**Background**

Car-body press shops use robots to pass panels from press to press. The panels are steel, 0.6 to 0.8 mm thick, flat or gently curved, and wet with drawing oil. Each robot carries several vacuum cups, which wear and are replaced whole. We need a 35 mm bellows vacuum suction cup for this work.

**Goals**

- Carry 2 kg on a level sheet at -60 kPa, with a safety factor of two.
- At -90 kPa, bear 63 N of lift and 37 N sideways on oily sheet.
- Settle on sheet that slopes by 8 degrees in any direction, and give at least 4 mm of travel.
- Need no more than 5 N of pressing at touchdown.
- Bring the sheet to rest at a repeatable height, with no metal touching it.
- Works cost below 4 euros at 20,000 a year.

**Constraints**

- The cup screws into the gripper's G3/8 port (ISO 228). The port is 12 mm deep, its mouth is countersunk to 18 mm, and its spot-faced seat is 25 mm across. Fitters tighten to 5 N m, often with oily threads.
- The holder end must also offer a 1/8 NPSF female thread (ANSI B1.20.3).
- Room: 40 mm across, and 25 mm below the seat.
- Mass: at most 25 g, since it rides at the end of a fast boom.
- The air passage must be no narrower than a 3 mm bore.
- Surroundings: 10 to 50 °C, drawing oil.
- The maker is a mid-sized components firm. It turns, mills, stamps, die-casts and cold-heads metal, moulds plastics and rubber, and has heat treatment, plating and anodising. Seals, springs and fasteners come from trade suppliers.

**Design reasoning**

## What the vacuum can give

Heights below are measured from the plane of the free lip.

A 35 mm lip needs a smooth sealing band at its rim, and vacuum acts only inside that band. With the band starting at 30.4 mm diameter, the area is 726 mm². That gives 0.06 × 726 = 44 N at -60 kPa and 65 N at -90 kPa.

Twice the 2 kg payload is 39 N, so at -60 kPa less than 5 N is left for what the lip loses by drawing in. Whether that is enough is to be tested. The 63 N case leaves only 2 N before the lip draws inward and loses area. I expect this lift target to be the hard one.

## Choices that fix the layout

| Question | Chosen | Alternative, and why it loses |
|---|---|---|
| Folds | One; seat at 20.8 mm | A second fold adds about 7 mm, which makes 28 mm against 25 |
| End of travel | A soft support inside the cup | A longer metal spigot would touch the sheet |
| Tightening | Hexagon socket, reached through the cup | 22 mm flats on the flange leave 0.3 mm outside the seal recess |
| Cup to fitting | Rubber moulded onto the spigot | A stretched neck with a clamp adds a piece and an assembly step |
| Fitting material | Aluminium, 4.1 cm³, 11 g | The same shape in steel weighs 32 g, over the limit for the whole cup |

## A fold that closes easily but doesn't dish

The waist, the lower cone and the edge of the upper cone are 0.9 mm thick. I estimate under 3 N to fold them. The upper cone's outside slopes at 34 degrees and its underside at 25. It therefore thickens to about 2.2 mm, measured along the axis, at the neck, where vacuum would otherwise dish it. Six low ribs under this cone keep an air way into the closed fold.

The waist's throat is 17.2 mm across and the support 13 mm, so the gap is 2.1 mm all round. A 10 degree tilt about the fold moves the throat's lower end 6.0 × sin 10° = 1.0 mm sideways. About 1 mm remains, and less once vacuum draws the throat in.

The support's face stands at 5 mm, which sets the travel. The bellows pulls the sheet up with roughly the pressure times the area at its mean inside diameter. That diameter is (27.2 + 17.2)/2 = 22.2 mm, so the pull at -60 kPa is 0.06 × 387 = 23 N. Less 3 N for the spring, 20 N is left against a payload of 19.6 N. With an estimated spring force, that is too close to show that the sheet stays on the support, even at rest.

## Grip through oil

Two rings of blocks, 12 inside and 18 outside, stand 0.5 mm proud under the lip. The 0.6 mm grooves between them join up and drain the oil. The band outside them stays smooth, about 2 mm wide. Between the grooves and the upper side, the lip thickens from about 1.5 mm to 2.4 mm, measured along the axis, toward its root, against being drawn in. Six ribs also lie on its upper side.

The support has two hardnesses. Its 30 Shore A face beds on the sheet, and its 60 Shore A core grips the fitting. Six grooves, 1.6 mm wide and 1.8 mm deep, run through the face and 0.4 mm into the core, and let air reach the central hole when the sheet lies on it. A rim of the face, 0.8 mm high around the core's edge, joins the pads between them into one piece.

At -90 kPa a light sheet presses on the face with 0.09 × 387 - 3 = 32 N, or 0.48 MPa over 67 mm². I estimate that this squeezes the face from 1.4 to 1.0 mm and narrows its grooves to 1.0 mm. That leaves 6 × (1.0 × 1.0 + 0.4 × 1.6) = 9.8 mm² open, against 7.1 mm² for a 3 mm bore. Grooves 1.2 mm wide and 0.6 mm deep, in the face alone, would give 4.3 mm² even before the squeeze.

## Screwing it in without crushing the seal

An O-ring 16 × 2 sits in a recess in the flange, 1.5 mm deep. It is stretched onto a 16.6 mm inner wall, so vacuum can't pull it inward. Its crown lies at about 18.6 mm, outside the port's 18 mm countersink. The flange's outer land bottoms on the seat and fixes the squeeze at about a quarter.

With oily threads (K about 0.12), 5 N m gives 5000/(0.12 × 16.66) = 2.5 kN. The land takes this about 3.2 mm outside the recess's inner wall. At that wall the flange and the cone beneath it are 2.9 mm thick, and bend at about 109 MPa. Without the cone, 1.8 mm would remain, at about 284 MPa. 6061-T6 yields at about 276 MPa, so the cone stays.

A 5 mm key passes through the support's 6.8 mm bore into a socket 7.5 mm deep. If the tenon around the socket took the whole torque, its shear stress would be 43 MPa.

The 1/8 NPSF thread fits inside the stud, with 2.4 mm of wall between the two threads' roots. Below it, a 3.2 mm passage leads to the socket.

## Making 20,000 a year

| Piece | Material | Process | What it asks of the shape |
|---|---|---|---|
| Fitting | Aluminium 6061-T6 | Cold-formed in T4, aged, turned, clear anodised | Recess and socket open along the axis |
| Bellows cup | Polyurethane rubber, 65 Shore A | Pressed and cured on the primed fitting | Throat stretches by 58% off the mandrel |
| Support core | Polyurethane rubber, 60 Shore A | Pressed and cured | Collar stretches by 16% off its pin |
| Support face | Polyurethane rubber, 30 Shore A | Pressed and cured onto the core | Rim and grooves open along the axis |
| O-ring | NBR | Bought | Standard size |

The cost aim guides the choice of the fitting's process. A 25 mm bar of its length holds 12 cm³ for a 4 cm³ part, and the socket and recess would need cutting as well. Heading forms both; whether this volume pays for the dies is still to be costed.

The cup's mould closes from the sides, because the fold and waist are undercut. The mandrel forms the inside and the whole sealing band, so no parting line crosses the seal. The neck bonds to 4.7 mm of the 14 mm knurled spigot. At 63 N, the shear is 63/207 = 0.3 MPa.

## Assembly and service

1. Mould the cup on the finished fitting.
2. Mould the core, then the face on it.
3. Pass this support up through the waist and push it over the barb on the fitting's tenon.
4. Roll the O-ring over a thread protector into its recess.

There are no cables or hoses: air leaves through the stud. A worn cup is unscrewed with the same key and replaced whole.

## Check against the brief

The model doesn't yet have two changes called for below: the thicker lip with its narrower smooth band, and the fold that is wider inside.

- **2 kg at -60 kPa, factor two:** to be tested. I estimate release at 40 N, a factor of 2.0.
- **63 N lift at -90 kPa:** missed. On oily sheet I expect release at about 54 N, because the lip draws in. Before release the lip must become thicker and its smooth band narrower, by amounts still to be worked out on trial lips. That uses up some of the 2 N to spare at touchdown and makes curved sheet harder to seal. A stiffer lip can also push a 2 kg sheet off the support at -60 kPa, so both that and the 63 N must then be tested. Until then, grippers should be sized on 54 N.
- **37 N sideways:** to be tested. It needs a friction coefficient of at least 37/65 = 0.57 through oil.
- **Slope of 8 degrees:** the room allows 10 without vacuum. How far vacuum draws the throat toward the support must be worked out, and sealing at that slope and on curved sheet tested.
- **4 mm of travel:** met on level sheet, 5 mm. An 8 degree slope meets the support's edge first and leaves about 4.1 mm, too thin a margin to claim: to be tested.
- **5 N touchdown:** estimated under 3 N; to be tested.
- **Repeatable height:** to be tested. The soft face compresses, and at -60 kPa even a slight upward acceleration with 2 kg can pull the sheet off the support while the lip still holds. The fold must therefore become wider inside, so that the bellows pulls harder; the size is to be worked out before release.
- **No metal on the sheet:** met by layout. The metal ends 2.4 mm above the uncompressed face, and about 2.0 mm above it when squeezed at -90 kPa.
- **Room:** met. The lip is 35 mm across, about 36.5 mm when spread, and the cup reaches 20.8 mm below the seat, or 23.7 mm when tilted by 10 degrees. Its edge then reaches 18.8 mm from the axis, against 20 mm.
- **Mass:** met. The fitting's 11 g and about 5 g of rubber make 16 g against 25 g, with 18 g budgeted.
- **Threads and port:** met. The stud is 11 mm long in a 12 mm port, and the 24.8 mm flange just fits the 25 mm seat.
- **5 N m tightening:** met, at about 109 MPa in the flange against a yield of about 276 MPa.
- **3 mm air passage:** met at 3.2 mm until the sheet lands. After that I estimate 9.8 mm² open in the support's grooves, against 7.1 mm²; this is to be measured at -90 kPa, which squeezes the face hardest.
- **Oil and 10 to 50 °C:** to be tested, together with the fatigue life of the fold and the bond.
- **4 euros at 20,000 a year:** not costed. Material, dies, moulds, machine time and assembly must be priced before release. The headed fitting, the moulded-on neck and the snapped support serve it.

There is no stop against a pull away from the fitting: the bellows and its bond take it all.

design.py (build123d, millimetres) builds the pieces and their assembly, and ends with product, the parts list, where each made piece names the folder of its shop programs. Its other words: bodies: what moves as one, the first standing still; joins: how the copies of a body hold; joints: a tree, each at 0 in the pose drawn; holds_by: the pair that keeps a setting, or hand, or load; order: each copy with the way it comes from, and how far; show: about six seconds of the product at work; stands: false if it is held, hung or bolted down; mounted: what a wall, door or bench holds; flexes: a piece that bends as the hinge; part_of: the larger machine; carries: the load of its use; yearly: how many are made in a year; spec: the ratings, loads, sizes and flows of such a product; turn: leaves its place by turning; drives: what moves each axis; tools: tool points with their payload.

FILE: design.py
"""Bellows friction suction cup, 35 mm, for thin oily sheet: G3/8 male stud with a 1/8 NPSF bore.

The made pieces are drawn about the cup's axis, with z = 0 at the plane of the free lip.
"""
from math import ceil, copysign, cos, radians, sin, tan

from build123d import *


# Movement
STROKE = 5  # from the free lip up to the support's face
TILT = 10  # each way

# Fitting
SEAT_Z = 20.8
STUD_LENGTH = 11
STUD_D, STUD_PITCH, STUD_FLANKS = 16.662, 1.337, 55  # G3/8 A, ISO 228
STUD_CREST, STUD_ROOT = 16.5, 14.89  # within class A: flat crests clear the port's round roots after anodising
STUD_CHAMFER = 1  # to below the thread's root
UNDERCUT_D = 14.8
UNDERCUT_HEIGHT = 2  # no plain band: the thread runs out into the undercut, so that the port reaches the seat
FLANGE_D, FLANGE_T = 24.8, 3.3
HUB_H = 1.2  # a cone under the flange carries 5 N m of tightening past the recess
EDGE_BREAK = 0.25
RECESS_D, RECESS_BREAK = 21.4, 0.15
RECESS_DEPTH, RECESS_R = 1.5, 0.2  # squeezes the O-ring by a quarter
BOSS_D = 16.6  # the recess's inner wall: it clears the stud, and keeps the O-ring outside the port's countersink
PORT_D, PORT_DRILL, PORT_PITCH, PORT_FLANKS = 10.1, 8.7, 0.941, 60  # 1/8-27 NPSF, ANSI B1.20.3
PORT_CHAMFER = 0.7  # out to the thread's root
PORT_THREAD, PORT_DEPTH = 8, 9.4  # takes a 1/8 NPT plug spanner-tight
PASSAGE_D, DRILL_POINT = 3.2, 140
KEY_AF, KEY_DEPTH = 5.1, 7.5  # socket for a 5 mm hexagon key, ISO 2936, reached through the cup
KEY_MOUTH = 6.8  # a 90 degree countersink leads the key in
# The spigot is diamond-knurled where the neck bonds, and is drawn plain
SPIGOT_D, SPIGOT_LENGTH, SPIGOT_ROOT_R = 14, 6.2, 0.4
TENON_D, TENON_LENGTH = 9, 2.7  # centres the support
BARB_D, BARB_LENGTH, BARB_LEAD = 10, 1.2, 0.6  # keeps the support
TOP_Z = SEAT_Z + STUD_LENGTH
RECESS_Z = SEAT_Z - RECESS_DEPTH
FLANGE_Z = SEAT_Z - FLANGE_T
NECK_Z = FLANGE_Z - HUB_H
SPIGOT_Z = NECK_Z - SPIGOT_LENGTH
TENON_Z = SPIGOT_Z - TENON_LENGTH
BARB_Z = TENON_Z + BARB_LENGTH
STUD_FLAT, PORT_FLAT = STUD_PITCH / 6, PORT_PITCH / 12  # the threads' roots are flats

# O-ring
ORING_BORE, ORING_CORD = 16, 2  # NBR 70, stretched onto the recess's inner wall

# Bellows cup
LIP_D, LIP_SLOPE, LIP_EDGE_R = 35, 24, 0.4
BEAD_W, BEAD_H, BEAD_R = 0.6, 2, 0.25
LIP_FOOT_Z = 1.7  # where the lip's cone meets the bead
WAIST_D, WAIST_R = 19, 0.4  # under the fold
FOLD_D, FOLD_Z, FOLD_T, FOLD_EDGE_R = 31.8, 8.2, 1.4, 0.2
SHELF_D, SHELF_BLEND = 28.4, 1
CONE_SLOPE = 34
NECK_D, NECK_BLEND = 16, 0.6
HINGE_WALL = 0.9  # waist, lower cone and the upper cone's edge; they fold with under 3 N
CREASE_R, THROAT_BLEND = 0.5, 0.4  # inside the fold and the waist
CEILING_SLOPE, CEILING_BLEND = 25, 1  # the upper cone thickens toward the neck, so that vacuum doesn't dish it
RIBS, RIB_R, RIB_H, RIB_START_D = 6, 0.4, 0.25, 20.4
RIB_ANGLE = -78  # of the first rib, from +x
INNER_RIBS_D = (18, 23)  # ribs under the upper cone keep an air way into the closed fold
TREAD_SLOPE, TREAD_DEPTH = 16, 0.5  # the lip thickens toward its root, against being drawn in under load
GROOVE_W, BLOCK_EDGE_R = 0.6, 0.2
INNER_BLOCKS, INNER_BLOCKS_D = 12, (18, 22.2)
OUTER_BLOCKS_D = (23.4, 29.2)
SIPE_OFFSET, SIPE_ANGLE = 2.5, 7  # the slanted groove on each side of a rib
LIP_FOOT_R = LIP_D / 2 - BEAD_W
THROAT_D = WAIST_D - 2 * HINGE_WALL
CONE_TOP_Z = FOLD_Z + FOLD_T + (SHELF_D - NECK_D) / 2 * tan(radians(CONE_SLOPE))

# Support
SUPPORT_D, SUPPORT_EDGE_R = 13, 0.5  # clears the throat when the lip is tilted and drawn up
SUPPORT_BORE = KEY_MOUTH  # guides the key to its countersink
COLLAR_BORE, COLLAR_LEAD = TENON_D - 0.2, 0.4  # grips the tenon behind the barb
BARB_PLAY = 0.1
FACE_T = 1.4
FACE_GROOVES, FACE_GROOVE_W, FACE_GROOVE_DEPTH = 6, 1.6, 1.8  # run on into the core, and pass the air when the sheet lies on the face
FACE_RIM_BORE, FACE_RIM_H = 11.4, 0.8  # a rim around the core's edge joins the pads between the grooves
CORE_Z = STROKE + FACE_T

ON_BASE = (Align.CENTER, Align.CENTER, Align.MIN)


def slope(angle):
    return tan(radians(angle))


def lip_z(r):
    """Height of the lip's upper side at radius r."""
    return LIP_FOOT_Z + (LIP_FOOT_R - r) * slope(LIP_SLOPE)


def tread_z(r):
    """Height of the cone in which the sealing band and the faces of the tread lie."""
    return (LIP_FOOT_R - r) * slope(TREAD_SLOPE)


def ceiling_z(r):
    """Height of the upper cone's underside at radius r."""
    return FOLD_Z + FOLD_T - HINGE_WALL + (SHELF_D / 2 - r) * slope(CEILING_SLOPE)


def half_section(corners):
    """A closed section in the XZ plane through corners (r, z) or (r, z, radius)."""
    with BuildSketch() as section:
        Polygon(*[corner[:2] for corner in corners], align=None)
        for r, z, radius in (corner for corner in corners if len(corner) == 3):
            fillet(section.vertices().sort_by_distance((r, z, 0))[0], radius)
    return Plane.XZ * section.sketch


def thread_groove(root_d, crest_d, pitch, flat, flanks):
    """One right-handed turn of a thread's groove, starting at z = 0."""
    root = root_d / 2
    mouth = crest_d / 2 + copysign(0.02, crest_d - root_d)
    wide = flat / 2 + abs(mouth - root) * slope(flanks / 2)
    with BuildPart() as groove:
        with BuildLine():
            Helix(pitch, pitch, root)
        with BuildSketch(Plane.XZ):
            Polygon((root, -flat / 2), (mouth, -wide), (mouth, wide), (root, flat / 2), align=None)
        sweep(is_frenet=True)
    return groove.part


def make_fitting():
    stud, undercut, boss, flange, recess = (d / 2 for d in (STUD_CREST, UNDERCUT_D, BOSS_D, FLANGE_D, RECESS_D))
    spigot, tenon, barb, port, passage = (d / 2 for d in (SPIGOT_D, TENON_D, BARB_D, PORT_DRILL, PASSAGE_D))
    thread_end, port_floor = SEAT_Z + UNDERCUT_HEIGHT, TOP_Z - PORT_DEPTH
    section = half_section([
        (KEY_MOUTH / 2, TENON_Z), (barb - BARB_LEAD, TENON_Z), (barb, TENON_Z + BARB_LEAD), (barb, BARB_Z), (tenon, BARB_Z), (tenon, SPIGOT_Z),
        (spigot - EDGE_BREAK, SPIGOT_Z), (spigot, SPIGOT_Z + EDGE_BREAK), (spigot, NECK_Z, SPIGOT_ROOT_R), (NECK_D / 2, NECK_Z),
        (flange - EDGE_BREAK, FLANGE_Z), (flange, FLANGE_Z + EDGE_BREAK), (flange, SEAT_Z - EDGE_BREAK), (flange - EDGE_BREAK, SEAT_Z),
        (recess + RECESS_BREAK, SEAT_Z), (recess, SEAT_Z - RECESS_BREAK), (recess, RECESS_Z, RECESS_R), (boss, RECESS_Z, RECESS_R),
        (boss, SEAT_Z), (undercut, SEAT_Z),
        (undercut, thread_end), (stud, thread_end + stud - undercut), (stud, TOP_Z - STUD_CHAMFER), (stud - STUD_CHAMFER, TOP_Z),
        (port + PORT_CHAMFER, TOP_Z), (port, TOP_Z - PORT_CHAMFER), (port, port_floor),
        (passage, port_floor - (port - passage) / slope(DRILL_POINT / 2)), (passage, TENON_Z + KEY_MOUTH / 2 - passage)])
    stud_groove = thread_groove(STUD_ROOT, STUD_CREST, STUD_PITCH, STUD_FLAT, STUD_FLANKS)
    port_groove = thread_groove(PORT_D, PORT_DRILL, PORT_PITCH, PORT_FLAT, PORT_FLANKS)
    with BuildPart() as fitting:
        revolve(section, Axis.Z)
        for turn in range(ceil((TOP_Z - thread_end) / STUD_PITCH) + 1):
            with Locations((0, 0, thread_end + (turn - 0.25) * STUD_PITCH)):
                add(stud_groove, mode=Mode.SUBTRACT)
        for turn in range(ceil(PORT_THREAD / PORT_PITCH)):
            with Locations((0, 0, TOP_Z - PORT_THREAD + turn * PORT_PITCH)):
                add(port_groove, mode=Mode.SUBTRACT)
        with BuildSketch(Plane.XY.offset(TENON_Z)):
            RegularPolygon(KEY_AF / 2, 6, major_radius=False)
        extrude(amount=KEY_DEPTH, mode=Mode.SUBTRACT)
    return fitting.part


def waist_corner():
    """Where the lip's cone meets the lower cone of the bellows."""
    r = WAIST_D / 2 + WAIST_R - WAIST_R / sin(radians(LIP_SLOPE))
    return r, lip_z(r)


def cup_outside():
    """Corners of the cup's outside, from the lip's edge up to the flange."""
    waist_r, waist_z = waist_corner()
    under_fold = waist_r + (FOLD_Z - waist_z) / slope(LIP_SLOPE)  # the lower cone mirrors the lip
    top = FOLD_Z + FOLD_T
    return [
        (LIP_D / 2, 0, LIP_EDGE_R), (LIP_D / 2, BEAD_H, BEAD_R), (LIP_FOOT_R, BEAD_H, BEAD_R), (LIP_FOOT_R, LIP_FOOT_Z),
        (waist_r, waist_z, WAIST_R),
        (under_fold, FOLD_Z, WAIST_R), (FOLD_D / 2, FOLD_Z, FOLD_EDGE_R), (FOLD_D / 2, top, FOLD_EDGE_R), (SHELF_D / 2, top, SHELF_BLEND),
        (NECK_D / 2, CONE_TOP_Z, NECK_BLEND), (NECK_D / 2, NECK_Z)]


def cup_inside():
    """Corners of the cup's inside, from the flange down the spigot to the sealing band."""
    spigot, neck, throat = SPIGOT_D / 2, NECK_D / 2, THROAT_D / 2
    waist_r, waist_z = waist_corner()
    throat_z = waist_z + HINGE_WALL / cos(radians(LIP_SLOPE)) + (throat - waist_r) * slope(LIP_SLOPE)
    crease = throat + (ceiling_z(throat) - throat_z) / (slope(LIP_SLOPE) + slope(CEILING_SLOPE))
    band = OUTER_BLOCKS_D[1] / 2 + GROOVE_W
    return [
        (spigot, NECK_Z, SPIGOT_ROOT_R), (spigot, ceiling_z(neck)), (neck, ceiling_z(neck), CEILING_BLEND),
        (crease, ceiling_z(crease), CREASE_R),
        (throat, throat_z, WAIST_R + HINGE_WALL), (throat, tread_z(throat) + TREAD_DEPTH, THROAT_BLEND),
        (band, tread_z(band) + TREAD_DEPTH), (band, tread_z(band)), (LIP_FOOT_R, 0)]


def tread_blocks():
    """Two rings of friction blocks under the lip; their grooves join up and drain the oil."""
    inner_middle, outer_middle = sum(INNER_BLOCKS_D) / 4, sum(OUTER_BLOCKS_D) / 4
    inner_length, outer_length = ((outer - inner) / 2 + GROOVE_W for inner, outer in (INNER_BLOCKS_D, OUTER_BLOCKS_D))
    rings = [half_section([(inner, tread_z(inner), BLOCK_EDGE_R), (outer, tread_z(outer), BLOCK_EDGE_R),
                           (outer, tread_z(outer) + 2 * TREAD_DEPTH), (inner, tread_z(inner) + 2 * TREAD_DEPTH)])
             for inner, outer in ([d / 2 for d in ring] for ring in (INNER_BLOCKS_D, OUTER_BLOCKS_D))]
    with BuildPart() as blocks:
        for ring in rings:
            revolve(ring, Axis.Z)
        with BuildSketch():
            with PolarLocations(inner_middle, INNER_BLOCKS, RIB_ANGLE):
                Rectangle(inner_length, GROOVE_W)
            with PolarLocations(outer_middle, RIBS, RIB_ANGLE + 180 / RIBS):
                Rectangle(outer_length, GROOVE_W)
            with PolarLocations(outer_middle - GROOVE_W / 3, RIBS, RIB_ANGLE):
                with Locations(*[Location((0, side * SIPE_OFFSET), -side * SIPE_ANGLE) for side in (1, -1)]):
                    Rectangle(outer_length + GROOVE_W / 2, GROOVE_W)
        extrude(amount=FOLD_Z, mode=Mode.SUBTRACT)
    return blocks.part


def lip_rib():
    """A round-nosed rib along +x on the lip's cone; it runs out in the bead."""
    start = RIB_START_D / 2
    length = (LIP_D / 2 - BEAD_W / 2 - start) / cos(radians(LIP_SLOPE))
    along = Plane((start, 0, lip_z(start))).rotated((0, LIP_SLOPE, 0)).offset(RIB_H - RIB_R)
    with BuildPart() as rib:
        with BuildSketch(along):
            with BuildLine():
                Polyline((0, RIB_R), (length, RIB_R), (length, 0), (-RIB_R, 0))
                RadiusArc((-RIB_R, 0), (0, RIB_R), RIB_R)
            make_face()
        revolve(axis=Axis(along.origin, along.x_dir))
    return rib.part


def inner_rib():
    """A round-ended rib along +x under the upper cone."""
    start, end = (d / 2 for d in INNER_RIBS_D)
    length = (end - start) / cos(radians(CEILING_SLOPE))
    along = Plane((start, 0, ceiling_z(start))).rotated((0, CEILING_SLOPE, 0)).offset(RIB_R - RIB_H)
    with BuildPart() as rib:
        with BuildSketch(along):
            with Locations((length / 2, 0)):
                SlotCenterToCenter(length, 2 * RIB_R)
            split(bisect_by=Plane.XZ)
        revolve(axis=Axis(along.origin, along.x_dir))
    return rib.part


def make_bellows_cup():
    section, blocks, ribs = half_section(cup_outside() + cup_inside()), tread_blocks(), [lip_rib(), inner_rib()]
    with BuildPart() as cup:
        revolve(section, Axis.Z)
        add(blocks)
        with PolarLocations(0, RIBS, RIB_ANGLE):
            add(ribs)
    return cup.part


def air_grooves():
    """The grooves across the support, through its face and into its core."""
    with BuildPart() as grooves:
        with Locations((0, 0, STROKE)), PolarLocations((SUPPORT_D + SUPPORT_BORE) / 4, FACE_GROOVES):
            Box(SUPPORT_D - SUPPORT_BORE, FACE_GROOVE_W, FACE_GROOVE_DEPTH, align=ON_BASE)
    return grooves.part


def make_support_core():
    outer, bore, collar, room = SUPPORT_D / 2, SUPPORT_BORE / 2, COLLAR_BORE / 2, BARB_D / 2 + BARB_PLAY
    rim, rim_z, grooves = FACE_RIM_BORE / 2, CORE_Z + FACE_RIM_H, air_grooves()
    section = half_section([
        (bore, CORE_Z), (rim, CORE_Z), (rim, rim_z), (outer, rim_z),
        (outer, SPIGOT_Z), (collar + COLLAR_LEAD, SPIGOT_Z), (collar, SPIGOT_Z - COLLAR_LEAD),
        (collar, BARB_Z + BARB_PLAY), (room, BARB_Z + BARB_PLAY), (room, TENON_Z), (bore, TENON_Z)])
    with BuildPart() as core:
        revolve(section, Axis.Z)
        add(grooves, mode=Mode.SUBTRACT)
    return core.part


def make_support_face():
    grooves = air_grooves()
    with BuildPart() as face:
        with BuildSketch(Plane.XY.offset(STROKE)):
            Circle(SUPPORT_D / 2)
            Circle(SUPPORT_BORE / 2, mode=Mode.SUBTRACT)
        extrude(amount=FACE_T)
        fillet(face.edges().group_by(Axis.Z)[0], SUPPORT_EDGE_R)
        with BuildSketch(Plane.XY.offset(CORE_Z)):
            Circle(SUPPORT_D / 2)
            Circle(FACE_RIM_BORE / 2, mode=Mode.SUBTRACT)
        extrude(amount=FACE_RIM_H)
        add(grooves, mode=Mode.SUBTRACT)
    return face.part


def make_o_ring():
    with BuildPart() as ring:
        Torus((ORING_BORE + ORING_CORD) / 2, ORING_CORD / 2)
    return ring.part


if __name__ == "__main__":
    assembly = Compound(children=[
        Location() * make_fitting(),  # Fitting-1
        Location() * make_bellows_cup(),  # Bellows cup-1
        Location() * make_support_core(),  # Support core-1
        Location() * make_support_face(),  # Support face-1
        Location((0, 0, RECESS_Z + ORING_CORD / 2)) * make_o_ring(),  # O-ring-1
    ])

product = {
    "name": "Bellows friction suction cup 35 mm, G3/8 male",
    "yearly": 20000,
    "pieces": {
        "Fitting": {"folder": "fitting", "material": "aluminium 6061-T6", "finish": "aluminium", "threads": [
            {"male": True, "d": STUD_D, "pitch": STUD_PITCH, "from": [0, 0, SEAT_Z + UNDERCUT_HEIGHT], "to": [0, 0, TOP_Z]},
            {"male": False, "d": PORT_D, "pitch": PORT_PITCH, "from": [0, 0, TOP_Z], "to": [0, 0, TOP_Z - PORT_THREAD]}]},
        "Bellows cup": {"folder": "bellows_cup", "material": "rubber", "finish": "translucent #e8732c plastic"},
        "Support core": {"folder": "support_core", "material": "rubber", "finish": "#58b368 plastic"},
        "Support face": {"folder": "support_face", "material": "rubber", "finish": "#f0d020 plastic"},
        "O-ring": {"bought": f"ORING {ORING_BORE}x{ORING_CORD}", "material": "rubber NBR", "finish": "black rubber"},
    },
    "bodies": {"fitting": ["Fitting-1", "Support core-1", "Support face-1", "O-ring-1"], "lip": ["Bellows cup-1"]},
    "joins": [
        ["Bellows cup-1", "Fitting-1", "overmould"],
        ["Support face-1", "Support core-1", "overmould"],
        ["Support core-1", "Fitting-1", "snap"],
        ["O-ring-1", "Fitting-1", "press"],  # held by its own stretch
    ],
    # The bellows is joint and return spring in one, and its stroke ends when the sheet meets the support.
    "joints": [{"name": "bellows", "type": "turn-slide", "on": "fitting", "moves": "lip", "at": [0, 0, FOLD_Z + FOLD_T / 2], "axis": [0, 0, 1], "about": [0, 1, 0],
                "range": {"slide": [0, STROKE], "turn": [-TILT, TILT]}, "flexes": "Bellows cup-1", "holds_by": "load"}],
    # The only supply is vacuum, -60 to -90 kPa, from the gripper's ejector through the stud: no motor, cable or board.
    "drives": [],
    "tools": [{"on": "Bellows cup-1", "at": [0, 0, 0], "payload_kg": 2}],
    "carries": [{"on": ["Bellows cup-1"], "newtons": 20}],  # at rest, -60 kPa just keeps this on the support, and holds twice as much
    "order": [
        {"put": ["Fitting-1"]},
        {"put": ["Bellows cup-1"], "from": [0, 0, -1], "travel": 20},  # moulded in place
        {"group": "support", "steps": [
            {"put": ["Support core-1"]},
            {"put": ["Support face-1"], "from": [0, 0, -1], "travel": 10}]},  # moulded in place
        {"put": ["@support"], "from": [0, 0, -1], "travel": 20},
        {"put": ["O-ring-1"], "from": [0, 0, 1], "travel": 15},
    ],
    "show": [
        {"move": {"bellows.turn": TILT}, "seconds": 0.8},
        {"move": {"bellows.turn": -TILT}, "seconds": 1.2},
        {"move": {"bellows.turn": 0, "bellows.slide": STROKE}, "seconds": 1.5},
        {"move": {"bellows.slide": STROKE}, "seconds": 1},
        {"move": {"bellows.slide": 0}, "seconds": 1.5},
    ],
    "stands": False,
    "mounted": ["Fitting-1"],
    "part_of": "vacuum gripper of a press-line robot",
    "spec": {
        "size": [LIP_D, LIP_D, TOP_Z],
        "grams": 18,
        "mates": [["Fitting-1", "G3/8"], ["Fitting-1", "1/8 NPSF"]],
        "loads": [
            {"on": "Bellows cup-1", "newtons": 63, "way": [0, 0, -1]},  # lift at -90 kPa, an estimate; on oily sheet the lip lets go at about 54 N
            {"on": "Bellows cup-1", "newtons": 37, "way": [1, 0, 0]},  # oily shear at -90 kPa, an estimate
        ],
        "flows": [{"of": "air", "bar": -0.9, "in": [0, 0, 1], "out": [0, 0, TOP_Z - 1], "bore": 3}],
    },
}
